We need a heavy floor-mounted six-axis robot arm. The line builders who equip foundries and car-body plants keep asking us for one, to move castings, bodies and whole pallet layers. They compare arms on the data sheet and bring their own grippers, so the ratings and the flange have to be right. Plan on 150 arms a year.

It has to carry 700 kg, gripper included, measured at the face of the tool flange, with the centre of the wrist out to 2802 mm from the axis the base turns on. It must turn 180° each way, with a hard mechanical stop behind each end, and do half a turn fully loaded in 4 seconds or less. Repeatability should be ±0.2 mm or better. The tool flange is ISO 9409-1 with the 200 mm bolt circle, the supply is 400 V three-phase, and it lives in dust and splashes, so IP54.

The halls set the rest. Their cranes limit the arm to 3,300 kg. Arms stand side by side, so the body can't be wider than 1.6 m across the shoulders. The foot, with its sockets, has to sit on the 1.2 m square floor plates they already have. A fitter must be able to change any motor on site without taking the arm down. I want the making cost under 60,000 euros each.

## Design

**Holding 700 kg at nearly three metres**

The payload weighs 6.87 kN. Reach counts to the wrist's centre, and the flange sits 300 mm beyond it. I put the shoulder 410 mm ahead of the base axis, make the lower arm 1190 mm long, and set the forearm 1220 mm long on a line 300 mm above the elbow. At the straightest pose I allow, shoulder to wrist is 2392 mm, which gives 2802 mm in all.

My mass estimates are 234 kg for the forearm, 111 kg for the wrist, 270 kg for the elbow housing and 565 kg for the lower arm. With the lower arm level, the shoulder holds (1315 kg × 1.19 m + 565 kg × 0.5 m) × 9.81 ≈ 18 kN m. The elbow holds 10.4 kN m of payload alone (6.87 kN × 1.52 m), and about 12 kN m in all after balancing weights.

The first choice is where the elbow's drive sits. On the elbow itself, its motor and reducer would add some 150 kg at 1.19 m, or 1.75 kN m on the shoulder, which will have only 1.3 kN m in hand. So both drives sit on the shoulder line, facing each other. The near one swings the lower arm. The far one swings a crank, and a parallel link carries its motion to the elbow housing. The parallelogram's short side is 476 mm. At full stretch the link's lever shrinks to 155 mm, so some 14 kN m at the elbow becomes 90 kN in the link.

The second choice is how to balance. Taking 10 kN m off the lower arm with iron alone needs about a tonne at 1 m, and the 3,300 kg limit rules that out. I use gas springs instead. A 77 kN spring acts on the lower arm at 141 mm from the axis, worth up to 10.9 kN m, and a 30 kN spring acts on the crank at 151 mm. Two 54 kg weights on the crank's tail add about 1 kN m. I estimate the worst remaining torques at 8.3 kN m on axis 2 and 9.57 kN m on axis 3.

**Drives**

Each shoulder axis is rated at 9.6 kN m. Through 252:1 at 80% efficiency that asks 47.6 N m of a 48 N m motor. The rotor is Ø122 × 130, which puts 15.8 kPa of shear in the air gap, about what a closed, uncooled motor stands for long. Motor and reducer lie on one line. Setting the motors off to one side would make the body narrower, but needs another gear stage each. In line the body is 1420 mm wide, so I save the gears.

Twenty M16 class 12.9 screws on a Ø252 circle join each reducer to its link. The 24 kN m peak asks 190 kN of friction there, and they give about 390 kN. A cylindrical roller bearing joins arm and crank, so that the two reducers share the tilting load. It sees 75 kN at rest and 130 kN at the drive's peak, against a static rating of 280 kN.

Axis 1 has the same motor through 224:1, for 8.5 kN m and 80°/s. Its main bearings take 60 kN m of tilt, where I expect about 40 at rest and 53 in braking. Axis 4 gives 3.4 kN m from a 30 N m motor. Axis 5 gives 3.4 and axis 6 gives 1.75 from 20 N m motors. The payload at the flange asks 2.1 kN m of axis 5.

Axes 1, 4, 5 and 6 have spur gears ahead of the reducer, so their play is divided by its ratio. On axis 1, 0.48 mm at the 174 mm pitch radius, through 54:1, is 0.14 mm at full reach. That lets me leave the teeth hobbed and case hardened without grinding them, which the cost aim favours. So does using one motor for axes 1 to 3 and one reducer for both shoulder axes.

**A full turn that still has a stop**

A fixed stop can't allow ±180°: the turret's 44 mm finger alone takes up 8.6° at its radius. So the finger meets a lever that swings 22° to either side before it lies against a buffer. That stops the turret 1.5° past each end. At the drive's peak the finger sees about 95 kN and the lever's pin 50 kN.

**Castings and the rest**

The large links are ductile iron, sand cast. At 150 a year the patterns pay, and one cored casting combines housing, stiffening and bearing seats that would take many welded plates. Walls are 32 mm, and 22 mm in the forearm. Draft is 1.3°, and machined faces carry 3 mm of stock. The turret's two reducer seats are honed in one set-up. The link and springs pry its two rings apart, so each ring stands on a haunch that runs into the front wall.

The wrist hangs on a single cheek, because the reducer's own bearings take 7 kN m of tilt and a second cheek would only add weight. Pins are turned and ground 42CrMo4. The counterweights are grey iron, since only their mass matters. Sheet-metal parts are laser cut. The motors are built round bought stators, rotors, brakes and encoders, in aluminium frames sawn from extrusions. Reducers, gas springs, bearings and seals are bought.

Twelve cables run from a sealed box in the foot up through the hollow reducer of axis 1, inside a tube that keeps the grease off them. Six of them climb on inside the lower arm, and the four for axes 5 and 6 pass through axis 4. The leads of motor 6 loop behind a guard plate at the wrist. Slack in the box lets the connector panel come off by 160 mm with everything plugged in.

The foot is an 840 mm square plate with three bolts at each corner. The 53 kN m of tilt in braking, over 0.7 m, is 76 kN, or about 19 kN for each of the four outer bolts on a side.

**Building and servicing it**

The base is bolted down and the turret lowered on. Lower arm, crank, link and empty springs are joined on the bench and craned between the shoulder housings, and the reducers go in from outside. The springs are pinned before motor 1 goes in. The finished upper arm, the weights and the harness follow, and the springs are charged last. Every geared motor comes out with its pinion, which is smaller than the bore it passes. Motor 1 lifts 100 mm and leaves by the turret's rear, with the forearm dipped so that the crank's near weight stands above its way.

**Check against the brief**

The model below doesn't have the absorbers for axis 1 yet. They hold up its release.

- Payload 700 kg at the flange: not shown yet. Axis 3 has almost nothing in hand, with 9.57 of 9.6 kN m, and that takes my mass estimates and counts the gas springs at their rated force. A spring that is a few percent weak, as in a cold hall, takes it over. So the spring's force in the cold and after leakage has to be worked out, and the crank's spring made stronger or its weights heavier, before release. Then the load is to be tested. A load centred well beyond the flange must be lighter at the worst poses.
- Reach: met, 2802 mm. Axes 2 and 3 can't use their full ranges in every pairing, because the parallelogram must stay open.
- Half a turn: about 3 s by calculation. That is 2.25 s at full speed plus 0.7 s for ramps with 10,000 kg m² at the 21 kN m peak, and somewhat more where the motor's torque falls off at speed. To be tested.
- ±180° with stops: the turn is met, the stops are missed. They hold the drive's peak, but not the 9.7 kJ of a loaded arm at full speed. The brakes must act first, and after a crash lever and buffer are renewed. Since a brake can fail, the buffers must give way to absorbers that take the 9.7 kJ and the drive's push, with finger, lever and pin to match. Their stroke and force have to be worked out and tested, and may cost more overrun and room on the foot.
- Repeatability and IP54: to be tested.
- Flange: the 200 mm bolt circle is met. Its ten M12 threads and two Ø12 dowel holes are still to be checked against the standard.
- 400 V supply: met, through drives in a separate cabinet, which isn't part of the arm.
- Mass: met, 2930 kg of the 3,300 kg allowed.
- Width: met, 1420 mm against 1.6 m.
- Foot: met, about 1010 × 840 mm with sockets, on a plate 1.2 m square.
- Motor change: the layout allows it, with the arm propped because the brake leaves with the motor. At the shoulder a prop alone isn't enough: without payload the crank's spring lifts with up to 4.5 kN m against some 1.6 kN m of weight. So the fitter takes off the payload, leans the lower arm forward with the forearm level, props the forearm, and empties that axis's gas spring through its valve until the gauge reads zero. Meanwhile the brake holds 110 N m × 252 = 27.7 kN m, where the arm asks 18 at most. Then only weight is left, and the prop carries it: up to 615 kg + 565 kg × 0.5 / 1.19 ≈ 850 kg. If a dead motor can't bring the arm to that pose, it stays where it stopped, and a crane's sling round the forearm does the prop's work. The spring is charged again once the new motor's brake holds. A charging set with hose and gauge comes with the arm. To be tried with the harness in.
- Cost: not costed. The parts and the work have to be priced against the 60,000 euros before release. Unground teeth, shared motors and reducers, and grey iron weights serve it.

Two weak spots remain. I estimate that the shoulder housings skew by 17′ under load, while the roller bearing wants 3′ for full life. That is still open: either the housings become much stiffer, or a toroidal roller bearing, which allows about 30′, takes its place. Its rings don't separate as the roller bearing's do, so its fitting as well as its life has to be worked out before release. And at the shoulder's top speed, 7.5 kW leaves only 17 N m at the motor, so heavy moves far out have to run slower.

design.py (build123d, millimetres) builds the pieces and their assembly, and ends with product, the parts list, where each made piece names the folder of its shop programs. Its other words: bodies: what moves as one, the first standing still; joins: how the copies of a body hold; joints: a tree, each at 0 in the pose drawn; stops: copies that meet at the end of a range; loops: pins that close a linkage; couples: gears, screws, belts and cables; followers: pushed along until they touch; springs: their two ends; cables: drawn only; order: each copy with the way it comes from, and how far; show: about six seconds of the product at work; stands: false if it is held, hung or bolted down; mounted: what a wall, door or bench holds; carries: the load of its use; yearly: how many are made in a year; spec: the ratings, loads, sizes and flows of such a product; drives: what moves each axis; tools: tool points with their payload; tolerances: datums, sizes and fits that matter, by piece. Part 1 of 5:

FILE: design.py
"""Heavy six-axis arm with a parallel link: 700 kg payload, 2802 mm reach."""

import math
from collections import defaultdict, namedtuple
from functools import cache

from build123d import *


# ---------------------------------------------------------------- skeleton
SHOULDER_X, SHOULDER_Z = -410, 980
ARM_LENGTH, ELBOW_RISE, FOREARM_LENGTH, WRIST_LENGTH = 1190, 300, 1220, 300
LEVER_X, LEVER_Z = 450, -155  # short side of the parallelogram, on crank and elbow housing alike
LINK_Y = -40  # the link runs beside the crank's balancer
PAYLOAD = 700
STRETCH = (-58, 52)  # the controller's limits for the arm's lean forward less the forearm's dip
LEAN, PITCH = 25, 22  # lower arm back from upright, forearm up from level; the tool axis is level

# ---------------------------------------------------------------- foundry and fits
STOCK, DRAFT, WALL, FOREARM_WALL, CORED_PIN = 3, 1.3, 32, 22, 38
SLIP, TIGHT = 0.04, 0.02  # on the diameter, between ground, honed or bored faces
PILOT_PLAY, MOTOR_PLAY = 0.2, 0.12  # on the diameter, of reducers and of motor parts in their milled seats; the shoulder's honed seats have less
SHRINK, LEAD_IN = {180: 0.18, 130: 0.14}, 0.8  # interference of a stator in its aluminium frame, which grips until the frame is at 110 C; the chamfer of a spigot
SHIM, SQUEEZE = 0.5, 0.8  # shims that set the tapered bearings, chosen from 0.3 to 0.8, and what is left of a flat gasket's thickness
PITCHES = {3: 0.5, 4: 0.7, 5: 0.8, 6: 1, 8: 1.25, 10: 1.5, 12: 1.75, 16: 2, 20: 2.5}
CLEARANCE = {3: 3.4, 4: 4.5, 5: 5.5, 6: 6.6, 8: 9, 10: 11, 12: 13.5, 16: 17.5, 20: 22}
HEADS = {3: 5.5, 4: 7, 5: 8.5, 6: 10, 8: 13, 10: 16, 12: 18, 16: 24, 20: 30}  # ISO 4762
SINKS = {3: 6.5, 4: 8, 5: 10, 6: 11, 8: 15, 10: 18, 12: 20, 16: 26, 20: 33}
DOWEL_D, DOWEL_LENGTH, CORD = 8, 20, 3  # dowels that clock the reducers, and their O-rings
DOWEL_ROOM = 8.5  # the hole for such a dowel's free end, where the pilot alone must centre the reducer
CLAMP_BORE, CLAMP_OFFSET, LONG_CLAMP, SHORT_CLAMP, TURRET_POST = 35, 26, 75, 53, 99  # cable clamps: the ring lies beside its post, at these heights
WRIST_CLAMP, WRIST_POST = (20, 20, 3), 146  # bore, offset and wall of the two small clamps at the wrist, and the forearm's post
PLUG, GREASE_WAY, DRAIN = (10, 1, 8), 5, 12  # grease plug: thread, pitch, length; the drilling behind it; holes that let water out
TOOLING_HOLE = 9  # the castings are screwed to the machine's table through these

# ---------------------------------------------------------------- base
PLATE, PLATE_CORNER, PLATE_TOP, PAD_TOP, RELIEF, RELIEF_WIDTH = 840, 78, 36, 44, 8, 340
ANCHOR_OUT, ANCHOR_IN, ANCHOR_BY_BOX, ANCHOR_CORNER, ANCHOR_HOLE = 378, 225, (320, 285), 350, 24  # M20 floor bolts
BASE_TOP, BASE_DECK = 222, 36
DOME = [(348, 44), (318, 140), (262, BASE_TOP)]  # radius, height
BOX_NECK, BOX_WIDTH, BOX_STEP, BOX_TOP, BOX_REAR, BOX_SLOPE = 400, 520, 350, 206, 494, 10
SIDE_BOX, SIDE_BOX_TOP = 310, 178
PANEL_Z, PANEL, PANEL_OPENING, PANEL_T, GASKET_T = 108, (500, 184), (440, 130), 5, 1.5
FLOOR_HOLE, FLOOR_LID, FLOOR_LID_T, FLOOR_SCREWS = 420, 480, 2, 228  # the dome is a wet room, and drains through its lid
EARTH_AT, EARTH_PAD, EARTH_STOCK = (440, 200, 62), 26, 0.4  # a ground face, kept free of paint
BULKHEAD, ENTRIES, ENTRY = (296, 318), {"power": 80, "signal": -80}, (147, 58, 17)  # the wall that seals the connector box from the dome, and its cable entries
CONNECTOR, CONNECTOR_WINDOW, CONNECTOR_HOLES = (142, 44, 78), (110, 34), (130, 32)  # size 24 B bulkhead housing; the entries share its holes
# The stop of axis 1. The drive's peak puts 95 kN on the dog, 145 on a buffer and 50 on the pin. In a crash the buffer is crushed and then the lever bends, from 160 kN;
# both are renewed, while pin, dog and cheeks stay whole and the lever stays in the dog's way.
STOP_AT, STOP_T, STOP_HUB, STOP_NOSE = (436, 0, 218), 30, 40, (150, 15)  # the lever's pivot, its thickness, the radius of its hub, and the reach and radius of its nose
STOP_BORE, STOP_SHANK, STOP_SEAT, STOP_BOSS = 45, 40, 48, (72, 158)  # the lever's bore; the pin's pressed shank and its depth; diameter and underside of its boss
STOP_ROOM = STOP_T + 1.5  # under the pin's head, for the painted lever as thick as its plate is rolled
STOP_SWING, STOP_ARM, STOP_BUFFER = 22, 90, (40, 20)  # the lever meets a buffer at this angle, so far from its pivot
STOP_CHEEK, STOP_TOP = (48, 50, 82), 250  # a cheek's width, and its length at top and foot

# ---------------------------------------------------------------- turret
TURRET_Z, RIM_R, RIM_TOP, TURRET_FLOOR, GEAR_ROOF, GEAR_DOME = 335, 326, 385, 375, 392, 414
CONE_TOP, CONE_SHIFT, CONE_R, DECK_Z = 760, -177, 336, 675
RING_R, RING_EDGE, RING_IN, RING_OUT, RING_SEAT = {-1: 224, 1: 244}, {-1: 12, 1: 38}, 232, 378, 290  # by side: -1 is near
CHEEK_IN, CHEEK_OUT, PAD_OUT, WEB_OUT = 310, 342, 372, 326
LUG_X, LUG_Y, LUG_Z, LUG_HOLES = (125, 248), 348, (378, 438), (160, 218)
CABLE_HOLE, CABLE_HOLE_AT = 70, (-304, 762)
MOTOR1_Z = 430
# The link and the gas springs pry the two rings apart. Each stands on a haunch inside its cheek, and the front wall ties them together through its thickened ends.
HAUNCH_FEET, HAUNCH_POCKET = [(-330, 560, 25), (-155, 420, 25)], [(*CABLE_HOLE_AT, 42), (-205, 560, 25), (-225, 820, 20)]  # x, z, radius
TIE_X, TIE_STARTS, TIE_FOOT = (-430, -285), {-1: 110, 1: 0}, 500  # a thickened end runs from the wall, so far off the middle, back to the haunch
DECK_RAMP, DECK_RISE = 55, 25  # the wall's rim sweeps up into the near horn and the far stop block
PAD_STRUT = (150, 266, 520)  # rear, inner face and top of a strut that ties the near pad to the rim, behind motor 1
# Two gas springs push on the shoulder axes. A pivot is (x, z) on the turret, an eye (x, z) on the host; shut and open are lengths between the eyes.
Balancer = namedtuple("Balancer", "host pivot eye y barrel rod shut open kilonewtons kg")
BALANCERS = {
    2: Balancer("lower arm", (-220, 470), (-50, 132), -76, 112, 70, 485, 690, 77, (16, 11, 2)),  # between the arm's legs
    3: Balancer("crank", (45, 530), (-42, -145), 85, 94, 48, 484, 675, 30, (14, 5.5, 2)),
}
ARM_SPRING, CRANK_SPRING = BALANCERS.values()
EAR_R, EAR_T, LOCK_SCREW, LOCK_GROOVE = 56, 29, (10, 30), (14, 3)  # clevises of the arm's spring; the pins' set screws, and width and depth of their grooves
EYE_FLOAT, PIVOT_LOCK_Y = 5, 250  # the eyes have spherical bearings, and float this far to each side between the cast faces
BALANCER_PIN, EYE_R, EYE_WIDTH, EYE_HEAD, EYE_HEAD_T, PIN_HEAD, PIN_HEAD_T = 50, 46, 42, 78, 8, 58, 4
COVER_R, COVER_TOP_R, COVER_TOP, COVER_SEAM, SHOULDER_MOTOR_Y = 206, 153, 415, 1.5, 437
HUB_Y, MOTOR_PLATE_T = 215, 15  # output faces of the shoulder reducers

# ---------------------------------------------------------------- lower arm, crank and link
ARM_NEAR, ARM_GAP, ARM_FAR, FORK_IN, FORK_OUT, FORK_BOSS, FORK_R = -180, (-135, 30), 90, 149, 246, 260, 122
ARM_FOOT_R, ARM_BOSS_R, ARM_SPINE = 215, 90, 25
ARM_POCKET, ARM_PADS, PAD_HOLES = (14, 838), [(10, -252, 1022), (34, -190, 577)], 30
STUB_FLANGE, STUB_T, STUB_BODY, STUB_SEAL, STUB_SCREWS, STUB_REACH = 176, 14, 110, 95, 78, 142
LEG_OUT, LEG_BOSS = 120, 145
LINK_EYE, LINK_WIDTH, LINK_T, LINK_BOSSES = 75, 80, 58, (490, 623, 758, 817, 953, 1012)
LEVER_R, LINK_SLOT, LINK_FORK = 82, (-83, 3), (-120, 36)
LINK_CAP, LINK_CAP_T, LINK_SHANK, LINK_SCREWS = 140, 10, 70, 61
BELL = [(190, 228), (190, 203), (128, 140), (112, 95)]  # radius, y
TAIL_END, TAIL_Y, WEIGHT_Y = 1060, 120, 320
WEIGHT = [(851, 43), (977, -182), (1072, -143), (1072, 114)]

# ---------------------------------------------------------------- elbow housing, forearm and wrist
DRUM_FACE, DRUM_REAR, DRUM_R, DRUM_RIM, MOTOR4_X = -195, -90, 202, 216, -8
ROOT_X, ROOT_R, TUBE_R = -280, 218, 122
CHEEK_R, CHEEK_Y, MOTOR5_X, GEAR5_Y, GEAR_COVER_T = 140, (118, 226), 285 - FOREARM_LENGTH, 198, 8
OVAL_PAD, OVAL_Y = (-672, -476, 146), -156
TILT_FACE, TILT_R, TILT_DRUM, TILT_Y, MOTOR6_X = -245, 116, 112, (-12, 88), -110
GUARD_Y, GUARD_R, GUARD_T, GUARD_POSTS = -41, 153, 3, [(0, 108), (0, -108)]
FLANGE_D, FLANGE_T, FLANGE_PCD, FLANGE_PILOT, FLANGE_HUB, FLANGE_FLAT = 240, 20, 200, 125, 12, 116  # after ISO 9409-1-200, with ten M12 and two dowel holes

ORIGIN, X, Y, Z = Vector(), Vector(1, 0, 0), Vector(0, 1, 0), Vector(0, 0, 1)
SHOULDER = Pos(SHOULDER_X, 0, SHOULDER_Z)
ARM = SHOULDER * Rot(0, LEAN, 0)
CRANK = SHOULDER * Rot(0, PITCH, 0)
ELBOW = Pos((ARM * Pos(0, 0, ARM_LENGTH)).position) * Rot(0, PITCH, 0)
LINK = Pos((CRANK * Pos(LEVER_X, LINK_Y, LEVER_Z)).position) * Rot(0, LEAN, 0)
FOREARM = ELBOW * Pos(0, 0, ELBOW_RISE)
WRIST = FOREARM * Pos(-FOREARM_LENGTH, 0, 0) * Rot(0, -PITCH, 0)
PANEL_AT = Pos(BOX_REAR, 0, PANEL_Z) * Rot(0, 90 - BOX_SLOPE, 0) * Rot(0, 0, 90)

# ---------------------------------------------------------------- drives, all
# A winding is its start behind the flange's inner face, its room before the brake, and the length of its end turns. The stator's entry is 1 from the rear and -1 from the front;
# its pin lies so far off the middle of a flat. The two 180 motors share one lamination. The front end turns lie in a recess of the flange.
Motor = namedtuple("Motor", "side length pilot pcd screw flange shield shaft stub key tie ties stator rotor core front brake seal winding entry pin")
FRAME_180 = (114.3, 200, 12, 20, 22, 32, 58, (10, 8, 40), 6, (81, 48), 168, 122, 48, "6208", 140, (40, 55, 8), (-9, 3, 11), -1, 24)
MOTORS = {  # flanges after IEC 60072: 180 with pilot 114.3 on a 200 circle, 130 with pilot 110 on a 145 circle
    "180L": Motor(180, 240, *FRAME_180),
    "180S": Motor(180, 203, *FRAME_180),
    "130": Motor(130, 204, 110, 145, 8, 14, 20, 24, 50, (8, 7, 32), 5, (58, 32), 120, 88, 42, "6207", 96, (35, 52, 7), (-8, 3, 10), -1, 20),
}
PILOT_H, SPIGOT_H, SHAFT_NECK = 6, 8, 7
PILOT_SEAT, STATOR_STEP, RING_GAP = PILOT_H + 2, 8, 1.5  # depth of a pilot's bore; the stator's shoulder, on the diameter; room beside a bearing's ring that must run or float free
AIR_GAP, WINDING_ROOM = 0.6, 3  # round the magnets, and round end turns that lie in the flange
BRAKE_H, BRAKE_SEAT, BRAKE_HUB, BRAKE_KEY = 36, 32, 48, (10, 8, 32)
ENCODER, ENCODER_SHAFT, ENCODER_REACH = (56, 20), 9, 14
CAP, CAP_H, CAP_WALL, CAP_SCREWS = 84, 32, 3, 35
BEARINGS = {"6205": (25, 52, 15), "6207": (35, 72, 17), "6208": (40, 80, 18), "3205": (25, 52, 20.6), "32012": (60, 95, 23), "32016": (80, 125, 29), "NU2217": (85, 150, 36)}
RACE_GRIP = {"6205": 0.04, "6207": 0.05, "6208": 0.05, "3205": 0.025, "32012": 0.05, "32016": 0.05, "NU2217": 0.05}  # interference of the outer rings; the first three sit in aluminium
RACE_SEATS = {size: race - RACE_GRIP[size] for size, (_, race, _) in BEARINGS.items()}
STATOR_PIN = (6, 14)  # it clocks the stator, and locks it against its shoulder
MOTOR_RINGS, MOTOR_GROOVE, WAVE_SPRING = {180: (150, 2.5), 130: (120, 2.5)}, (3.4, 1.9), (42, 51, 1.5)  # bore and cord; width and depth; bore, outside and fitted height
SEALING_CAP, GREASE_ROOM = (110, 10), 11  # closes the inner end of a stub pin's bearing, this far behind it

Stage = namedtuple("Stage", "module wheel pinion width pilot screw circle motor length")  # length: of the pinion with its hub
STAGES = {
    1: Stage(3, 116, 28, 30, 132, 8, 80, "180L", 69),
    4: Stage(2.5, 80, 28, 25, 88, 6, 53, "180S", 120),
    5: Stage(2.5, 64, 24, 22, 30, 6, 26, "130", 95),
    6: Stage(2, 90, 25, 20, 30, 6, 26, "130", 60),
}
IDLER_TEETH, BACKLASH = 70, 0.08  # backlash in modules, on each wheel
OFFSET = {axis: s.module * (s.wheel + s.pinion) / 2 for axis, s in STAGES.items()}
IDLER_X = MOTOR5_X - STAGES[5].module * (STAGES[5].pinion + IDLER_TEETH) / 2

TUBE_D, TUBE_SPIGOT, TUBE_BOLTS = {1: 110, 4: 70}, 106, (5, 4, 43)  # tubes that line the hollow reducers; that of axis 1 has a spigot, that of axis 4 a flange

# A bolt ring: size, count, radius. Its screws are of class 12.9, and friction alone (0.15) holds the axis's peak torque with the forces across the joint.
# A reducer stands on its carrier's face; its case is a list of radius, from, to. The sizes follow the RV type but no single catalogue
Bolts = namedtuple("Bolts", "size count r angles", defaults=[()])
Reducer = namedtuple("Reducer", "r length pilot bore case drive outer inner ratio kg")
GROUPED = tuple(turn + a for turn in (0, 180) for a in (12, 63, 81, 99, 117, 168))  # four groups, which pass motor 4 and the elbow housing's legs
OPEN_RING = tuple(15 * k - 127.5 for k in range(18))  # it leaves room for the idler of axis 5
REDUCERS = {
    1: Reducer(205, 128, 240, TUBE_SPIGOT + SLIP, [(258, 6, 113), (220, 113, 123)], (95, 48, 132), Bolts(16, 20, 240), Bolts(16, 16, 170), 54, (68, 100, 12)),
    2: Reducer(150, 162, 180, 0, [(168, 15, 75), (197.5, 75, 144), (160, 144, 162)], (26, 90, 213), Bolts(12, 32, 187), Bolts(16, 20, 126), 252, (34, 82, 2)),
    4: Reducer(165, 110, 224, TUBE_D[4] + 1, [(ROOT_R, 7, 85), (178, 85, 95), (170, 95, 116)], (62, -60, 116), Bolts(12, 16, 200), Bolts(16, 12, 140, GROUPED), 55, (32, 52, 5)),
    5: Reducer(104, 103, 80, 0, [(131, 4, 106)], (36, 62, 110), Bolts(10, 18, 120, OPEN_RING), Bolts(12, 16, 75), 96, (15.5, 23, 1.2)),
    6: Reducer(76, 82, 50, 0, [(TILT_R - 1, -9, 15), (TILT_R - 6, 15, 23), (95, 23, 82)], (36, 50, 91), Bolts(8, 20, 103.5), Bolts(12, 12, 51), 31, (9, 10, 1)),
}


# ================================================================ modelling aids
def unit(angle):
    return Vector(math.cos(math.radians(angle)), math.sin(math.radians(angle)))


def on(at, up):
    """The plane at a point whose z is up."""
    return Plane(at, x_dir=Y if abs(up.X) > 0.5 else X, z_dir=up)


def across(axis, level):
    """The sketch plane across an axis: (y, z) across X, (x, z) across Y, (x, y) across Z."""
    return {"X": Plane.YZ.offset(level), "Y": Plane.XZ.offset(-level), "Z": Plane.XY.offset(level)}[axis]


def ring(at, up, bolts, skip=()):
    """Points at the ring's angles, or evenly spaced with the first half a pitch from the plane's x."""
    angles = bolts.angles or [(k + 0.5) * 360 / bolts.count for k in range(bolts.count)]
    return [on(at, up).from_local_coords(unit(a) * bolts.r) for k, a in enumerate(angles) if k not in skip]


def corners(points):
    """A polygon's corners (x, y, radius) as the circles that round them; a hollow corner's radius is negative."""
    if sum(a[0] * b[1] - b[0] * a[1] for a, b in zip(points, points[1:] + points[:1])) < 0:
        points = points[::-1]
    circles = []
    for before, here, after in zip(points[-1:] + points[:-1], points, points[1:] + points[:1]):
        p = Vector(here[:2])
        come, go = (p - Vector(before[:2])).normalized(), (Vector(after[:2]) - p).normalized()
        r = math.copysign(here[2], come.cross(go).Z)
        centre = p + Z.cross(come + go) * (r / (1 + come.dot(go)))
        circles.append((centre.X, centre.Y, r))
    return circles


def oblong(x0, x1, y0, y1, r):
    return corners([(x0, y0, r), (x1, y0, r), (x1, y1, r), (x0, y1, r)])


def centred(size, r, at=(0, 0)):
    return oblong(at[0] - size[0] / 2, at[0] + size[0] / 2, at[1] - size[1] / 2, at[1] + size[1] / 2, r)


def belt(circles, inset=0):
    """The outline that runs anticlockwise round circles (x, y, radius), moved in by inset."""
    wheels = [(Vector(x, y), r - inset) for x, y, r in circles]
    if len(wheels) == 1:
        return Wire.make_circle(wheels[0][1], Plane(wheels[0][0]))
    pairs = list(zip(wheels, wheels[1:] + wheels[:1]))
    normals = [math.degrees(math.atan2((b - a).Y, (b - a).X) + math.asin((r - s) / (b - a).length)) - 90 for (a, r), (b, s) in pairs]
    edges = []
    for ((a, r), (b, s)), come, go in zip(pairs, normals[-1:] + normals[:-1], normals):
        turn = (go - come) % 360 if r > 0 else -((come - go) % 360)
        edges.append(Edge.make_three_point_arc(a + unit(come) * r, a + unit(come + turn / 2) * r, a + unit(go) * r))
        edges.append(Edge.make_line(a + unit(go) * r, b + unit(go) * s))
    return Wire(edges)


def slab(circles, axis, root, tip, edge=0, draft=DRAFT, inset=0, both=False):
    """An outline drawn along an axis. It has its size at the tip, whose edge is rounded, and widens by the draft toward the root."""
    grow = abs(tip - root) * math.tan(math.radians(draft))
    ends = [across(axis, root) * belt(circles, inset - grow), across(axis, tip) * belt(circles, inset)]
    solid = Solid.make_loft(ends, ruled=True) if draft else Solid.extrude(Face(ends[0]), ends[1].center() - ends[0].center())
    rims = [e for e in solid.edges() for v in ([root, tip] if both else [tip]) if all(abs(getattr(e @ t, axis) - v) < 1e-4 for t in (0, 0.5, 1))]
    return solid.fillet(edge, rims) if edge else solid


def prism(circles, axis, start, end, edge=0, inset=0):
    return slab(circles, axis, start, end, edge, 0, inset, both=True)


def parted(circles, axis, start, parting, end, edge=0):
    """A slab that is drafted both ways from the mould's parting."""
    reach = max(parting - start, end - parting)
    halves = [slab(circles, axis, parting, v, edge, inset=(abs(v - parting) - reach) * math.tan(math.radians(DRAFT))) for v in (start, end)]
    return halves[0].fuse(halves[1])


def rod(at, up, d, length, tip=None):
    return Solid.make_cylinder(d / 2, length, on(at, up)) if tip is None else Solid.make_cone(d / 2, tip / 2, length, on(at, up))


def spun(profile, at=(0, 0, 0), up=Z):
    """A solid of revolution from corners (radius, height) or (radius, height, fillet)."""
    face = Face(Wire.make_polygon([(p[0], 0, p[1]) for p in profile]))
    for r, z, fillet_r in (p for p in profile if len(p) > 2):
        face = face.fillet_2d(fillet_r, [face.vertices().sort_by_distance((r, 0, z))[0]])
    return on(at, up) * Solid.revolve(face, 360, Axis.Z)


def annulus(bore, outer, z0, z1):
    return [(bore / 2, z0), (outer / 2, z0), (outer / 2, z1), (bore / 2, z1)]


# Machined features. Each lies on a face that looks along up, which is where the tool comes from.
Seat = namedtuple("Seat", "at up d depth lead honed", defaults=[1, False])  # a bore with a flat floor and a lead-in
Facing = namedtuple("Facing", "at up d inner", defaults=[0])  # a round face, cleared of its stock
Flat = namedtuple("Flat", "at up length width")  # an oblong face, cleared of its stock
Notches = namedtuple("Notches", "at up bolts width depth length", defaults=[30])  # slots from a ring of holes out through the rim
Groove = namedtuple("Groove", "at up d width depth")  # in a face, for an O-ring or a winding
Neck = namedtuple("Neck", "z d width depth")  # a groove round a pin of that diameter, for a set screw's tip
Holes = namedtuple("Holes", "spots up d depth kind thread pitch lead", defaults=["drill", 0, 0, 0])


def tapped(spots, up, size, thread, depth=None, pitch=None):
    pitch = pitch or PITCHES[size]
    return Holes(spots, up, size, depth or thread + 3 * pitch, "tap", thread, pitch)


def cleared(spots, up, size, depth):
    return Holes(spots, up, CLEARANCE[size], depth)


def sunk(spots, up, size, depth):
    return Holes(spots, up, SINKS[size], depth, "flat")


def doweled(at, up):
    return Holes([at], up, DOWEL_D, DOWEL_LENGTH / 2 + 2, "ream")


def clocked(at, up):
    """Room for a dowel that lines up a ring of screws, and leaves the centring to a pilot."""
    return doweled(at, up)._replace(d=DOWEL_ROOM, kind="drill")


def plugged(spots, up, depth):
    """A grease way that a plug closes."""
    return tapped(spots, up, PLUG[0], PLUG[2] + 6, depth, PLUG[1])


def greased(spots, up, depth):
    """A narrow way into a bearing's room, with a plug whose place a nipple takes at service."""
    return [plugged(spots, up, PLUG[2] + 9), Holes(spots, up, GREASE_WAY, depth)]


def marked(at, up):
    """The drilled dot of a zero mark."""
    return Holes([at], up, 4, 2)


def tap_drill(holes):
    return math.ceil(round((holes.d - holes.pitch) * 10, 3) - 0.5) / 10


def chips(cut):
    """What a machined feature takes away."""
    if isinstance(cut, Facing):
        return [spun([(cut.inner / 2, 0), (cut.d / 2, 0), (cut.d / 2, 2 * STOCK), (cut.inner / 2, 2 * STOCK)], cut.at, cut.up)]
    if isinstance(cut, Flat):
        return [on(cut.at, cut.up) * prism(oblong(-cut.length / 2, cut.length / 2, -cut.width / 2, cut.width / 2, 10), "Z", 0, 2 * STOCK)]
    if isinstance(cut, Seat):
        r = cut.d / 2
        mouth = [(r, -cut.lead), (r + cut.lead, 0)] if cut.lead else [(r, 0)]
        return [spun([(0, -cut.depth), (r, -cut.depth), *mouth, (0, 0)], cut.at, cut.up)]
    if isinstance(cut, Groove):
        return [spun(annulus(cut.d - cut.width, cut.d + cut.width, -cut.depth, 0), cut.at, cut.up)]
    if isinstance(cut, Neck):
        return [spun(annulus(cut.d - 2 * cut.depth, cut.d + 2, cut.z - cut.width / 2, cut.z + cut.width / 2))]
    if isinstance(cut, Notches):
        slot = prism([(cut.bolts.r, 0, cut.width / 2), (cut.bolts.r + cut.length, 0, cut.width / 2)], "Z", -cut.depth, STOCK)
        return [on(cut.at, cut.up) * Rot(0, 0, (k + 0.5) * 360 / cut.bolts.count) * slot for k in range(cut.bolts.count)]
    r = cut.d / 2
    core = tap_drill(cut) / 2 if cut.kind == "tap" else r
    point = 0 if cut.kind == "flat" else core * math.tan(math.radians(31))
    step = [(core, -cut.thread), (r, -cut.thread)] if cut.kind == "tap" else []
    mouth = [(r, -cut.lead), (r + cut.lead + STOCK, STOCK)] if cut.lead else [(r, STOCK)]
    hole = spun([(0, -cut.depth - point), (core, -cut.depth), *step, *mouth, (0, STOCK)])
    return [on(spot, cut.up) * hole for spot in cut.spots]


def machine(cuts):
    """Takes the features off the piece that is being built."""
    for cut in cuts:
        add(chips(cut), mode=Mode.SUBTRACT, clean=False)


def cored(seat, through=False):
    """The hole that a casting has where a seat will be."""
    return rod(Vector(seat.at) + seat.up * 2 * STOCK, -seat.up, seat.d - 2 * STOCK, seat.depth + (3 if through else 1) * STOCK)


def threads(cuts):
    """The tapped holes among some features, as the product lists them."""
    return [{"male": False, "d": c.d, "pitch": c.pitch, "from": list(Vector(p)), "to": list(Vector(p) - c.up * c.thread)}
            for c in cuts if isinstance(c, Holes) and c.kind == "tap" for p in c.spots]


def motor_holes(size, at, up):
    return ring(at, up, Bolts(MOTORS[size].screw, 4, MOTORS[size].pcd / 2))


def motor_seat(size, at, up, thread, depth=None):
    """Pilot and threads for a motor's flange."""
    m = MOTORS[size]
    return [Seat(at, up, m.pilot, PILOT_SEAT, honed=m.side == 180), tapped(motor_holes(size, at, up), up, m.screw, thread, depth)]


def pad(at, up, length, width, height, angle=0):
    """A small raised pad with round ends; at is the middle of its top."""
    ends = [((length - width) / 2, 0, width / 2), ((width - length) / 2, 0, width / 2)] if length > width else [(0, 0, width / 2)]
    return on(at, up) * Rot(0, 0, angle) * slab(ends, "Z", -height, 0, 2, draft=10)


def blended(host, boss, radius):
    """A boss on a body, with a fillet at its root."""
    with BuildPart() as both:
        add(host)
        add(boss)
        fillet(both.edges(Select.NEW), radius)
    return both.part


def flipped(shape):
    return shape.mirror(Plane.XZ)


# ================================================================ base
QUARTERS = [(1, 1), (-1, 1), (-1, -1), (1, -1)]
ANCHORS = [(a * x, b * y, PAD_TOP) for a, b in QUARTERS for x, y in (ANCHOR_BY_BOX if a > 0 else (ANCHOR_OUT, ANCHOR_IN), (ANCHOR_IN, ANCHOR_OUT))]
CORNER_ANCHORS = [(a * ANCHOR_CORNER, b * ANCHOR_CORNER, PAD_TOP) for a, b in QUARTERS]
PANEL_SCREWS = [(x / 5 * (PANEL[0] / 2 - 14), y * (PANEL[1] / 2 - 13)) for x in range(-5, 6, 2) for y in (-1, 0, 1) if y or abs(x) == 5]
PANEL_UP = Plane(PANEL_AT).z_dir
LID_BOLTS = Bolts(6, 8, FLOOR_SCREWS)
FOOT_MIDDLE, FOOT = (PLATE + RELIEF_WIDTH) / 4, (PLATE - RELIEF_WIDTH) / 2 + 10
ENTRY_SCREWS = [(a * CONNECTOR_HOLES[0] / 2, b * CONNECTOR_HOLES[1] / 2) for a, b in QUARTERS]
NAME_PLATE = [(x, -BOX_WIDTH / 2 - 1, z) for x in (388, 458) for z in (95, 145)]  # holes for its rivets
ENTRY_PAD = (2 * ENTRIES["power"] + ENTRY[0] + 6, ENTRY[1] + 4)  # raised on the bulkhead, and faced
STOP_TAPER = math.degrees(math.asin((STOP_HUB - STOP_NOSE[1]) / STOP_NOSE[0]))


def stop_buffer(side):
    """Where a buffer stands on its cheek, and which way it looks: square to the flank of the lever that meets it."""
    flank = unit(90 - STOP_SWING + STOP_TAPER)
    at = unit(180 - STOP_SWING) * STOP_ARM + flank * (STOP_HUB - STOP_ARM * math.sin(math.radians(STOP_TAPER)) + STOP_BUFFER[1])
    return Vector(STOP_AT[0] + at.X, side * at.Y, STOP_TOP - STOP_BUFFER[0] / 2), Vector(-flank.X, -side * flank.Y)


def stop_cheek(side):
    """A block with a buttress behind it, on the connector box."""
    (at, up), (width, top, foot), low = stop_buffer(side), STOP_CHEEK, BOX_TOP - 6
    plans = [Plane((at.X, at.Y, z), x_dir=-up, z_dir=Z) * belt(oblong(0, length, -width / 2 - grow, width / 2 + grow, 5)) for z, length, grow in ((low, foot, 0.5), (STOP_TOP, top, 0))]
    return Solid.make_loft(plans, ruled=True)


BASE_CUTS = {
    "feet": [Flat((a * FOOT_MIDDLE, b * FOOT_MIDDLE, 0), -Z, FOOT, FOOT) for a, b in QUARTERS],
    "top": [Facing((0, 0, BASE_TOP), Z, 480, 120), Seat((0, 0, BASE_TOP), Z, REDUCERS[1].pilot, 8)],
    "pads": [Holes(ANCHORS, Z, 42, 1, "flat"), *(Seat(p, Z, 70, 2, 0) for p in CORNER_ANCHORS)],
    "stop": [Facing(STOP_AT, Z, STOP_BOSS[0] + 8), Seat(STOP_AT, Z, STOP_SHANK, STOP_SEAT, honed=True)],
    "panel": [Flat(PANEL_AT.position, PANEL_UP, BOX_WIDTH + 24, PANEL[1] + 28)],
    "bulkhead": [Flat((BULKHEAD[1], 0, PANEL_Z), X, ENTRY_PAD[0] + 4, ENTRY_PAD[1] + 4)],
    "earth": [Facing(EARTH_AT, X, EARTH_PAD + 4)],
    "holes": [
        Holes(ANCHORS + CORNER_ANCHORS, Z, ANCHOR_HOLE, PAD_TOP + 2),
        tapped(ring((0, 0, BASE_TOP), Z, REDUCERS[1].inner), Z, 16, BASE_DECK + 4), clocked((REDUCERS[1].inner.r, 0, BASE_TOP), Z),
        tapped(ring((0, 0, RELIEF), -Z, LID_BOLTS), -Z, 6, 14),
        tapped([(PANEL_AT * Pos(p)).position for p in PANEL_SCREWS], PANEL_UP, 6, 12), tapped([EARTH_AT], X, 8, 18),
        tapped([(BULKHEAD[1], y + a, PANEL_Z + b) for y in ENTRIES.values() for a, b in ENTRY_SCREWS], X, 5, 12),
        *(tapped([at], up, 10, 18) for at, up in map(stop_buffer, (-1, 1))),
        Holes(NAME_PLATE, -Y, 3, 8), marked((-312, 0, BASE_TOP - 10), -X),
    ],
}


def dome(inset, bottom, top):
    """The base's dome, or the room in it."""
    foot, belly, neck = [(r - inset, 0, z) for r, z in DOME]
    rim = [neck, (0, 0, neck[2]), (0, 0, bottom), (foot[0] + 1, 0, bottom), foot]
    wall = Face(Wire([Edge.make_three_point_arc(foot, belly, neck), *Wire.make_polygon(rim, close=False).edges()]))
    return Solid.revolve(wall, 360, Axis.Z) & rod((0, 0, bottom), Z, PLATE, top - bottom)


def connector_box(inset, bottom, stock=0):
    neck, wide = BOX_NECK / 2, BOX_WIDTH / 2
    plan = corners([(0, -neck, 34), (BOX_STEP, -neck, 8), (BOX_STEP, -wide, 34), (600, -wide, 34), (600, wide, 34), (BOX_STEP, wide, 34), (BOX_STEP, neck, 8), (0, neck, 34)])
    return slab(plan, "Z", bottom, BOX_TOP - inset, 6, inset=inset).split(Plane(PANEL_AT).offset(stock - inset), Keep.BOTTOM)


@cache
def base_outside():
    half = PLATE / 2
    with BuildPart() as base:
        add(parted(oblong(-half, half, -half, half, PLATE_CORNER), "Z", -STOCK, RELIEF, PAD_TOP))
        for turn in (0, 90):  # the plate is thinner between its four feet
            lane = oblong(-PLATE, PLATE, -RELIEF_WIDTH / 2, RELIEF_WIDTH / 2, 20)
            add([Rot(0, 0, turn) * slab(lane, "Z", *levels, draft=25) for levels in ((-2 * STOCK, RELIEF), (PAD_TOP + 2, PLATE_TOP))], mode=Mode.SUBTRACT)
        add(dome(0, RELIEF + 4, BASE_TOP))
        add(spun([(0, 20), (372, 20), (372, PLATE_TOP + 1), (347, 46, 24), (336, 78), (0, 78)]))  # blend into the plate
        add(rod((0, 0, BASE_TOP - 4), Z, 474, STOCK + 4, 470))
        add(connector_box(0, RELIEF, STOCK))
        add(slab(oblong(-SIDE_BOX / 2, SIDE_BOX / 2, 200, half - 6, 14), "Z", RELIEF + 4, SIDE_BOX_TOP, 6))
        add([stop_cheek(side) for side in (-1, 1)])  # the stop lever swings between them
        add(rod(Vector(STOP_AT) + Z * STOCK, -Z, STOP_BOSS[0] - 2, STOP_AT[2] + STOCK - BOX_TOP + 2, STOP_BOSS[0]))
        add(slab(oblong(-312, -240, -24, 24, 5), "Z", 100, BASE_TOP + 2, 3))  # lug for the zero mark
        for side in (-1, 1):  # notches for a puller under the reducer
            add(slab([(12, side * 292, 24), (12, side * 380, 24)], "Z", BASE_TOP + 8, 168, 10, draft=12), mode=Mode.SUBTRACT)
    return base.part


@cache
def base_room():
    floor = RELIEF + WALL
    with BuildPart() as room:
        add(dome(WALL + 4, floor, BASE_TOP - BASE_DECK))
        add([rod((12, side * 292, 140), Z, 96, 70) for side in (-1, 1)], mode=Mode.SUBTRACT)
        add(connector_box(WALL, floor))
        add(slab(oblong(-SIDE_BOX / 2, SIDE_BOX / 2, 200, PLATE / 2 - 6, 34), "Z", floor, SIDE_BOX_TOP - WALL - 12, 6, inset=WALL))
        add([Rot(0, 0, a) * prism(corners([(205, 20, 5), (350, 20, 5), (350, 200, 5), (128, 200, 5), (205, 120, 40)]), "Y", -11, 11) for a in (60, 120, 180, 240, 300)], mode=Mode.SUBTRACT)  # ribs
        add(PANEL_AT * prism(oblong(-PANEL_OPENING[0] / 2, PANEL_OPENING[0] / 2, -PANEL_OPENING[1] / 2, PANEL_OPENING[1] / 2, 15), "Z", -40, 10))
        add(prism(oblong(EARTH_AT[0] - 36, EARTH_AT[0] - 3, EARTH_AT[1] - 16, EARTH_AT[1] + 16, 4), "Z", RELIEF, EARTH_AT[2] + 16), mode=Mode.SUBTRACT)  # boss for the earth lead
        add(rod(Vector(EARTH_AT) + X * EARTH_STOCK, -X, EARTH_PAD, 6), mode=Mode.SUBTRACT)
        windows = [prism(centred(CONNECTOR_WINDOW, 8, (y, PANEL_Z)), "X", 0, BOX_REAR) for y in ENTRIES.values()]
        bulkhead = prism(oblong(-BOX_NECK / 2, BOX_NECK / 2, RELIEF, BOX_TOP, 5), "X", *BULKHEAD)
        add(bulkhead + prism(centred(ENTRY_PAD, 10, (0, PANEL_Z)), "X", BULKHEAD[0], BULKHEAD[1] + STOCK) - windows, mode=Mode.SUBTRACT)
        add(prism([(*STOP_AT[:2], STOP_BOSS[0] / 2)], "Z", STOP_BOSS[1], BOX_TOP, 6), mode=Mode.SUBTRACT)  # the stop pin's boss
        add(rod((0, 0, -10), Z, FLOOR_HOLE, floor + 20))
        add(rod((0, 0, floor), Z, 130, BASE_TOP))
    return room.part


def casting(outside, room, cuts):
    """A cored casting with its machined features."""
    with BuildPart() as piece:
        add(outside)
        if room:
            add(room, mode=Mode.SUBTRACT)
        for features in cuts.values():
            machine(features)
    return piece.part


@cache
def make_base():
    return casting(base_outside(), base_room(), BASE_CUTS)


# ================================================================ turret
MOTOR1_AT = Vector(0, -OFFSET[1], MOTOR1_Z)
TURRET_BOLTS = ring((0, 0, TURRET_FLOOR), Z, REDUCERS[1].outer, skip=(4, 5, 10, 11, 14, 15))  # none under the motor and the balancers' bosses
DOG_SCREWS, DOG_KEYS = ([unit(180 + a) * 295 + Z * TURRET_Z for a in angles] for angles in ((-22, -16, 16, 22), (-8, 8)))
DOG_KEY, DOG_KEY_ZONE = (20, 40), 0.02  # two dowels take the dog's load in shear; the position tolerance of their holes
WALL_PAD, WALL_PAD_SLOPE = Vector(88, 0, 672), -14
CHEEK_OUTLINE = [(-445, 780, 30), (-112, 550, 60), (122, 550, 30), (122, 684, 60), (-210, 800, 30), (-300, 905, 30)]
PAD_OUTLINE = [(-95, 454, 22), (186, 456, 22), (186, 552, 30), (40, 630, 150), (-126, 638, 30)]
LUG_PLAN = [(0, 90, 5), (0, LUG_Y + 1, 5), (-LUG_X[1], LUG_Y + 1, 8), (-LUG_X[1] - 60, 90, 5)]  # the front lugs run into the body
BUFFER_D, BUFFER_H = 46, 20
HORN_SEAT, HORN_UP = Vector(-582, -258, 782), Vector(-math.sin(math.radians(40)), 0, math.cos(math.radians(40)))
HORN_TIP, HORN_ROOT = (HORN_SEAT + Y.cross(HORN_UP) * a - HORN_UP * 1.4 for a in (-46, 60))
BLOCK_SEAT, BLOCK_IN = Vector(-415, 205, 746), 176
TAIL_SEAT, TAIL_UP, TAIL_BOSS = Vector(264, -82, 457), Vector(unit(61).X, 0, unit(61).Y), 52  # its buffer meets the crank's tail just past the lower end of axis 3
GEAR1_PLUGS = [Vector(-125, y, GEAR_DOME) for y in (-70, 90)]
HARNESS_Y = 3  # between the two balancers
TURRET_CLAMP = Vector(-100, HARNESS_Y + CLAMP_OFFSET, GEAR_DOME)
MOTOR_CLAMPS = {1: (Vector(136, -85, GEAR_DOME), 215), 2: (Vector(-143, -116, GEAR_DOME), -45), 3: (Vector(-143, 116, GEAR_DOME), 45)}  # post, and the bearing of its ring
TURRET_DRAINS = [unit(a) * 276 + Z * TURRET_FLOOR for a in (0, 140, 228)]
PIVOT_BOSS, PINION_POCKET = 50, Seat(MOTOR1_AT - Z * PILOT_SEAT, Z, 100, 72, 0)
EAR_GAP = EYE_WIDTH / 2 + EYE_FLOAT
EAR_Y = [ARM_SPRING.y + a for a in (-EAR_GAP - EAR_T, -EAR_GAP, EAR_GAP, EAR_GAP + EAR_T)]  # faces of the two ears


def clevis_cuts(x, z, wall, beyond):
    """A clevis of the arm's spring: the pin's way through a wall whose outside is at y = wall, its bore, which ends so far beyond it, and the set screw's thread."""
    return [Holes([(x, wall, z)], Y, PIN_HEAD + 2, wall - EAR_Y[3] - 22), Holes([(x, EAR_Y[3], z)], Y, BALANCER_PIN, EAR_Y[3] - EAR_Y[0] + beyond, "ream", lead=1),
            tapped([(x - EAR_R, EAR_Y[3] - EAR_T / 2, z)], -X, LOCK_SCREW[0], LOCK_SCREW[1] + 8)]


def shoulder_seats(side):
    """Both reducers' seats are honed in line, in one set-up."""
    up, r = Y * side, REDUCERS[2]
    axis = Vector(SHOULDER_X, 0, SHOULDER_Z)
    return [Facing(axis + up * RING_OUT, up, 2 * RING_R[side] - 8, 380),
            Seat(axis + up * RING_OUT, up, 2 * r.case[1][0], RING_OUT - RING_SEAT, honed=True)]


def turret_holes(side):
    up = Y * side
    pivot = Vector(CRANK_SPRING.pivot[0], side * PAD_OUT, CRANK_SPRING.pivot[1])
    along = Vector(unit(WALL_PAD_SLOPE).X, 0, unit(WALL_PAD_SLOPE).Y)
    return [tapped(ring(Vector(SHOULDER_X, side * RING_SEAT, SHOULDER_Z), up, REDUCERS[2].outer), up, 12, 30),
            clocked((SHOULDER_X, side * RING_SEAT, SHOULDER_Z - REDUCERS[2].outer.r), up),
            tapped([(a * x, side * LUG_Y, sum(LUG_Z) / 2) for a in (-1, 1) for x in LUG_HOLES], up, 16, 28),
            tapped([WALL_PAD + up * (CHEEK_OUT + 10) + along * a for a in (-PAD_HOLES, PAD_HOLES)], up, 10, 16, 60),
            Holes([(CABLE_HOLE_AT[0], side * RING_OUT, CABLE_HOLE_AT[1])], up, CABLE_HOLE, 150),
            marked((SHOULDER_X - RING_R[side] - 8, side * (RING_IN + 12), SHOULDER_Z), -X),
            Holes([pivot], up, BALANCER_PIN, 275 if side > 0 else 66, "ream", lead=1)]


TURRET_CUTS = {
    "under": [Facing((0, 0, TURRET_Z), -Z, 2 * RIM_R + 10, 400), Seat((0, 0, TURRET_Z), -Z, 2 * REDUCERS[1].case[1][0], 12),
              Seat((0, 0, GEAR_ROOF), -Z, 130, 12)],
    "inside": [Flat(MOTOR1_AT + Y * 4, Z, 172, 174), motor_seat("180L", MOTOR1_AT, Z, 20)[0], PINION_POCKET, sunk(TURRET_BOLTS, Z, 16, 1)],
    "near": shoulder_seats(-1),
    "far": shoulder_seats(1),
    "holes": [cleared(TURRET_BOLTS, Z, 16, 45), motor_seat("180L", MOTOR1_AT, Z, 20)[1], tapped(DOG_SCREWS, -Z, 12, 22), Holes(DOG_KEYS, -Z, DOG_KEY[0], DOG_KEY[1] / 2 + 2, "ream"),
              clocked((REDUCERS[1].outer.r, 0, TURRET_Z), -Z), plugged(GEAR1_PLUGS, Z, 30),
              *turret_holes(-1), *turret_holes(1), tapped([HORN_SEAT], HORN_UP, 10, 18), tapped([BLOCK_SEAT], -X, 10, 18), tapped([TAIL_SEAT], TAIL_UP, 10, 18),
              tapped([TURRET_CLAMP, *(at for at, _ in MOTOR_CLAMPS.values())], Z, 8, 13, 16), *clevis_cuts(*ARM_SPRING.pivot, 300, 4),
              tapped([(CRANK_SPRING.pivot[0] + PIVOT_BOSS, PIVOT_LOCK_Y, CRANK_SPRING.pivot[1])], X, LOCK_SCREW[0], LOCK_SCREW[1] + 2), Holes(TURRET_DRAINS, Z, DRAIN, 45)],
}


def turret_cone(inset, low, high):
    """The round body, which leans forward above its rim."""
    shares = [(z - RIM_TOP) / (CONE_TOP - RIM_TOP) for z in (low, high)]
    return Solid.make_loft([Wire.make_circle(RIM_R + (CONE_R - RIM_R) * k - inset, Plane((CONE_SHIFT * k, 0, z))) for k, z in zip(shares, (low, high))], ruled=True)


def turret_block():
    """Stop of axis 3, 3 degrees past its range."""
    return slab(oblong(BLOCK_SEAT.X, -345, 672, 778, 14), "Y", BLOCK_IN, CHEEK_OUT + 4, 10, draft=0)


@cache
def haunch(side):
    """Carries a ring's whole width down into the body and on into the front wall. Its pocket leaves a rib behind the cable hole and a foot in front of it."""
    front, back = TIE_X
    tie = [(front - 80, TIE_STARTS[side]), (front, TIE_STARTS[side]), (back, RING_IN + 4), (front - 80, RING_IN + 4)]
    with BuildPart() as foot:
        add(slab([(SHOULDER_X, SHOULDER_Z, RING_R[side]), *HAUNCH_FEET], "Y", side * RING_IN, side * (WEB_OUT - 8)))
        add(prism(corners([(x, side * y, 2) for x, y in tie]), "Z", TIE_FOOT, CONE_TOP))
        add(prism(HAUNCH_POCKET, "Y", -CHEEK_IN, CHEEK_IN), mode=Mode.SUBTRACT)
    return foot.part


def deck_room():
    """The gap between the rings, down to the front wall's rim."""
    top = DECK_Z + DECK_RISE
    rim = [(-RING_IN, top, 30), (DECK_RAMP - RING_IN, DECK_Z, 80), (BLOCK_IN - DECK_RAMP, DECK_Z, 80), (BLOCK_IN + 4, top, 10), (RING_IN, top, 8), (RING_IN, 1300, 8), (-RING_IN, 1300, 8)]
    return prism(corners(rim), "X", -700, 0) & prism(oblong(-700, 0, DECK_Z - 20, 1250, 14), "Y", -CHEEK_IN, CHEEK_IN)


def zero_pad():
    """Runs in from the far ring's zero mark toward the crank's."""
    return slab(oblong(SHOULDER_X - RING_R[1], SHOULDER_X - 206, SHOULDER_Z - 24, SHOULDER_Z + 24, 8), "Y", RING_IN + 2, RING_IN - 2, draft=20)

@cache
def turret_outside():
    cheek, balancer_pad = slab(corners(CHEEK_OUTLINE), "Y", 0, CHEEK_OUT, 20), slab(corners(PAD_OUTLINE), "Y", 100, PAD_OUT, 8, draft=3)
    horn = slab(corners([(HORN_TIP.X, HORN_TIP.Z, 8), (-450, 696, 500), (-250, 590, 30), (-330, 800, 20), (HORN_ROOT.X, HORN_ROOT.Z, 8)]), "Y", -RING_IN, -300, 10)  # stop of axis 2, 13 degrees past its range
    with BuildPart() as side:
        add(blended(cheek, balancer_pad, 12))
        add(slab(corners([(-230, 765, 20), (112, 675, 20), (106, 742, 60), (-6, 912, 60), (-230, 912, 20)]), "Y", 250, WEB_OUT, 5))
        add(slab([(-134, 812, 7), (36, 762, 7)], "Y", WEB_OUT + 4, WEB_OUT - 5, 2, draft=10), mode=Mode.SUBTRACT)  # crease at the web's foot
        add(slab(oblong(*LUG_X, *LUG_Z, 8), "Y", 120, LUG_Y, 4))
        add(slab(oblong(-LUG_X[1] - 80, -LUG_X[0], *LUG_Z, 8), "Y", 100, LUG_Y, 4) & prism(corners(LUG_PLAN), "Z", 300, 500))
        add(pad(WALL_PAD + Y * (CHEEK_OUT + 10), Y, 88, 30, 34, -WALL_PAD_SLOPE))
    with BuildPart() as turret:
        core = turret_cone(0.6, 200, 1000)
        add(turret_cone(0, RIM_TOP, 1000))
        for boss, radius in ((cheek, 30), (balancer_pad, 16)):
            add(one := blended(core, boss, radius) & prism(oblong(-700, 700, 60, 700, 10), "Z", RIM_TOP + 2, 990))
            add(flipped(one))
        add(blended(core, horn, 16) & prism(oblong(-700, 700, -700, -60, 10), "Z", RIM_TOP + 2, 990))
        add(prism(corners([(-700, CONE_TOP, 5), (-190, CONE_TOP, 5), (90, 660, 5), (500, 660, 5), (500, 1100, 5), (-700, 1100, 5)]), "Y", -500, 500), mode=Mode.SUBTRACT)
        add([side.part, flipped(side.part), horn, rod(Z * RIM_TOP, -Z, 2 * RIM_R, RIM_TOP - TURRET_Z + STOCK)])
        for s, r in RING_R.items():
            add(slab([(SHOULDER_X, SHOULDER_Z, r)], "Y", s * RING_IN, s * (RING_OUT + STOCK), RING_EDGE[s]))
            add(slab(oblong(SHOULDER_X - r - 8, SHOULDER_X - r + 10, SHOULDER_Z - 26, SHOULDER_Z + 26, 4), "Y", s * RING_IN, s * (RING_IN + 24), 2))  # pad for the zero mark
            add(haunch(s) & prism(oblong(-300, 0, DECK_Z, 1100, 10), "Y", -CHEEK_OUT, CHEEK_OUT))
        add([turret_block(), zero_pad()])
    return turret.part


@cache
def turret_room():
    axis = Vector(SHOULDER_X, 0, SHOULDER_Z)
    with BuildPart() as room:
        add([turret_cone(WALL + 2, RIM_TOP, CONE_TOP - WALL), rod(Z * TURRET_FLOOR, Z, 2 * (RIM_R - WALL - 2), RIM_TOP - TURRET_FLOOR)])
        add(prism(corners([(-405, 775, 10), (-105, 567, 40), (-60, 567, 10), (-60, 940, 10), (-405, 940, 10)]), "Y", -CHEEK_IN, CHEEK_IN))
        add(prism(oblong(-96, 420, LUG_Z[1] + 2, 1000, 12), "Y", -CHEEK_IN, CHEEK_IN))
        add(prism(oblong(100, 420, GEAR_DOME, 600, 12), "Y", -135, 135))  # way for the crank's tail
        inner, outer = (TAIL_SEAT + Y.cross(TAIL_UP) * a for a in (-30, 80))
        boss = corners([(inner.X, inner.Z, 4), (inner.X, TURRET_Z, 4), (outer.X, TURRET_Z, 4), (outer.X, outer.Z, 4)])
        add(prism(boss, "Y", TAIL_SEAT.Y - TAIL_BOSS / 2, TAIL_SEAT.Y + TAIL_BOSS / 2), mode=Mode.SUBTRACT)  # stop under the tail, on the rear wall
        add([rod(axis + Y * s * RING_IN, Y * s, 2 * r + 8, 100) for s, r in RING_R.items()], mode=Mode.SUBTRACT)
        add([haunch(s) for s in RING_R], mode=Mode.SUBTRACT)
        add(deck_room())
        add([turret_block(), zero_pad()], mode=Mode.SUBTRACT)
        add(prism(corners([(-158, 434, 30), (158, 434, 30), (150, 490, 60), (90, 546, 70), (-90, 546, 70), (-150, 490, 60)]), "X", -450, -220))  # front window
        add(spun([(0, 360), (226, 360), (224, GEAR_DOME, 12), (0, GEAR_DOME)]), mode=Mode.SUBTRACT)  # roof of the gear room
        add(prism(oblong(-92, 92, MOTOR1_AT.Y - 100, MOTOR1_AT.Y + 92, 14), "Z", 360, MOTOR1_Z - 4), mode=Mode.SUBTRACT)
        add(prism(oblong(0, PAD_STRUT[0], -CHEEK_OUT, -PAD_STRUT[1], 12), "Z", TURRET_Z, PAD_STRUT[2]), mode=Mode.SUBTRACT)
        add(prism(oblong(-99, 99, MOTOR1_AT.Y - 95, MOTOR1_AT.Y + 97, 14), "Z", MOTOR1_Z - 4, 700))
        add(prism(oblong(-84, 84, MOTOR1_AT.Y - 82, MOTOR1_AT.Y + 88, 12), "Z", MOTOR1_Z - 8, MOTOR1_Z + STOCK), mode=Mode.SUBTRACT)  # the motor's pad
        x, z = CRANK_SPRING.pivot
        add(prism([(x, z, PIVOT_BOSS), (x, 370, 24)], "Y", CRANK_SPRING.y + EAR_GAP, CHEEK_OUT), mode=Mode.SUBTRACT)
        add([rod(MOTOR1_AT + Z * 10, -Z, PINION_POCKET.d - 2 * STOCK, PINION_POCKET.depth + PILOT_SEAT + 10 - STOCK), rod((x, -PAD_OUT - 10, z), Y, CORED_PIN, 2 * PAD_OUT + 20)])
        x, z = ARM_SPRING.pivot
        lean = Z.rotate(Axis.Y, -35.5)
        add(rod(Vector(x, ARM_SPRING.y, z) + lean * 170, lean, ARM_SPRING.barrel + 14, 150))  # room for its barrel at full reach
        add([prism([(x, z, EAR_R), (x, 380, EAR_R)], "Y", *faces) for faces in (EAR_Y[:2], EAR_Y[2:])], mode=Mode.SUBTRACT)
        add(spun([(0, 320), (208, 320), (208, GEAR_ROOF, 8), (57, GEAR_ROOF), (57, 440), (0, 440)]))
        for s in (-1, 1):
            add([cored(shoulder_seats(s)[1]), rod(axis + Y * s * 200, Y * s, 2 * REDUCERS[2].case[0][0] + 12, 120)])
    return room.part


@cache
def make_turret():
    return casting(turret_outside(), turret_room(), TURRET_CUTS)


# ================================================================ lower arm
ARM_OUTLINE = [(0, 0, ARM_FOOT_R), (266, 330, 28), (1420, 1040, -1300), (0, ARM_LENGTH, FORK_R - 4), (168, 615, 400)]
ARM_WIDTHS = [(ARM_NEAR, -260, 30), (ARM_FAR, -260, 30), (ARM_FAR, 300, 500), (FORK_OUT - 4, 920, 900), (FORK_OUT, 1425, 30), (-FORK_OUT, 1425, 30), (-FORK_OUT + 4, 992, 600), (ARM_NEAR, 625, 400)]
RAMP = [(-560, 205, 120), (130, 1325, 120), (130, 1625, 120), (-560, 1625, 120)]  # the fork's floor runs out in the front face
FORK_ROOM = [(-20, ARM_LENGTH, 205), (85, 875, 60), (340, 875, 60), (340, 1385, 60)]
LEVER_ROOM = [(60, 760, 35), (200, 760, 35), (200, 930, 35), (10, 930, 35)]  # relief for the elbow's lever at full stretch
CHEEK_ROOM = [(-100, 990, 10), (98, 990, 10), (98, 1147, 10), (0, 1071, 90), (-100, 1147, 10)]
RAMP_HOLE, RAMP_UP, ARM_RIBS = Vector(-140, 5, 887), Vector(-0.84, 0, 0.54).normalized(), (400, 625)
STUB_BOLTS, STUB_RECESS = Bolts(10, 8, STUB_SCREWS), 194
# The roller bearing between arm and crank takes 75 kN of the link's pull at rest and 130 kN at the drive's peak, against a static rating of 280 kN.
# Its rollers float along the inner ring, so that the two reducers alone locate arm and crank
CRANK_BEARING, RACEWAY, ARM_BOSS_Y = "NU2217", 100.5, 20  # its inner ring's outside, and the inner face of its boss
STUB_SEATS = {size: BEARINGS[size][2] + 12 for size in ("32016", CRANK_BEARING)}  # depths of the bearings' seats
PIVOT_GREASE_UP = Vector(unit(240).X, 0, unit(240).Y)
ARM_GREASE = PIVOT_GREASE_UP * ARM_BOSS_R + Y * (ARM_FAR - STUB_SEATS[CRANK_BEARING] - GREASE_ROOM / 2)
ARM_STOP = Vector(ARM_SPINE, (LINK_SLOT[1] + LINK_FORK[1]) / 2, ARM_LENGTH - 458)  # its buffer meets the elbow's lever 2 degrees past the stretched limit
ARM_CLAMP_WALL = WALL + 2
ARM_CLAMP = Vector(-46, ARM_FAR - ARM_CLAMP_WALL, 236)


def stub_seat(at, up):
    """Threads for a stub pin's flange; at is the floor of its recess."""
    return tapped(ring(at, up, STUB_BOLTS), up, 10, 22)


def pivot_seats(at, up, size="32016"):
    """Seats of a roller bearing behind its lip seal."""
    return [Seat(at, up, RACE_SEATS[size], STUB_SEATS[size], honed=True), Seat(Vector(at) - up * STUB_SEATS[size], up, SEALING_CAP[0], GREASE_ROOM + SEALING_CAP[1] + 3, 0)]


def fork_cuts(side):
    top = Vector(0, side * FORK_BOSS, ARM_LENGTH)
    return [Facing(top, Y * side, 2 * FORK_R + 8, 100), Seat(top, Y * side, STUB_RECESS, STUB_T), Seat(top - Y * side * STUB_T, Y * side, STUB_BODY, FORK_OUT - FORK_IN + 1, honed=True)]


ARM_PAD_HOLES = [(x + a, y, z) for x, y, z in ARM_PADS for a in (-PAD_HOLES, PAD_HOLES)]
ARM_TOOLING = [(x, FORK_OUT if z > 900 else 190, z) for x, _, z in ARM_PAD_HOLES if not -10 < x < 30]  # in line with the pads' holes
CRANK_SEAT, CAP_SEAT = pivot_seats((0, ARM_FAR, 0), Y, CRANK_BEARING)
ARM_CUTS = {
    "near": [*fork_cuts(-1), Facing((0, -HUB_Y, 0), -Y, 330, 160), Seat((0, -HUB_Y, 0), -Y, REDUCERS[2].pilot, 8, honed=True)],
    "far": [*fork_cuts(1), CRANK_SEAT, Seat(CAP_SEAT.at, Y, BEARINGS[CRANK_BEARING][1] - 14, RING_GAP, 0), CAP_SEAT],
    "holes": [*(stub_seat((0, s * FORK_OUT, ARM_LENGTH), Y * s) for s in (-1, 1)),
              tapped(ring((0, -HUB_Y, 0), -Y, REDUCERS[2].inner), -Y, 16, 34), clocked((REDUCERS[2].inner.r, -HUB_Y, 0), -Y),
              *clevis_cuts(*ARM_SPRING.eye, ARM_FAR, 2), cleared([ARM_CLAMP + Y * ARM_CLAMP_WALL], Y, 8, ARM_CLAMP_WALL + 2),
              *greased([ARM_GREASE], PIVOT_GREASE_UP, 40), tapped([ARM_STOP], X, 10, 18), tapped(ARM_PAD_HOLES, -Y, 10, 18, 112), Holes(ARM_TOOLING, Y, TOOLING_HOLE, 112)],
}
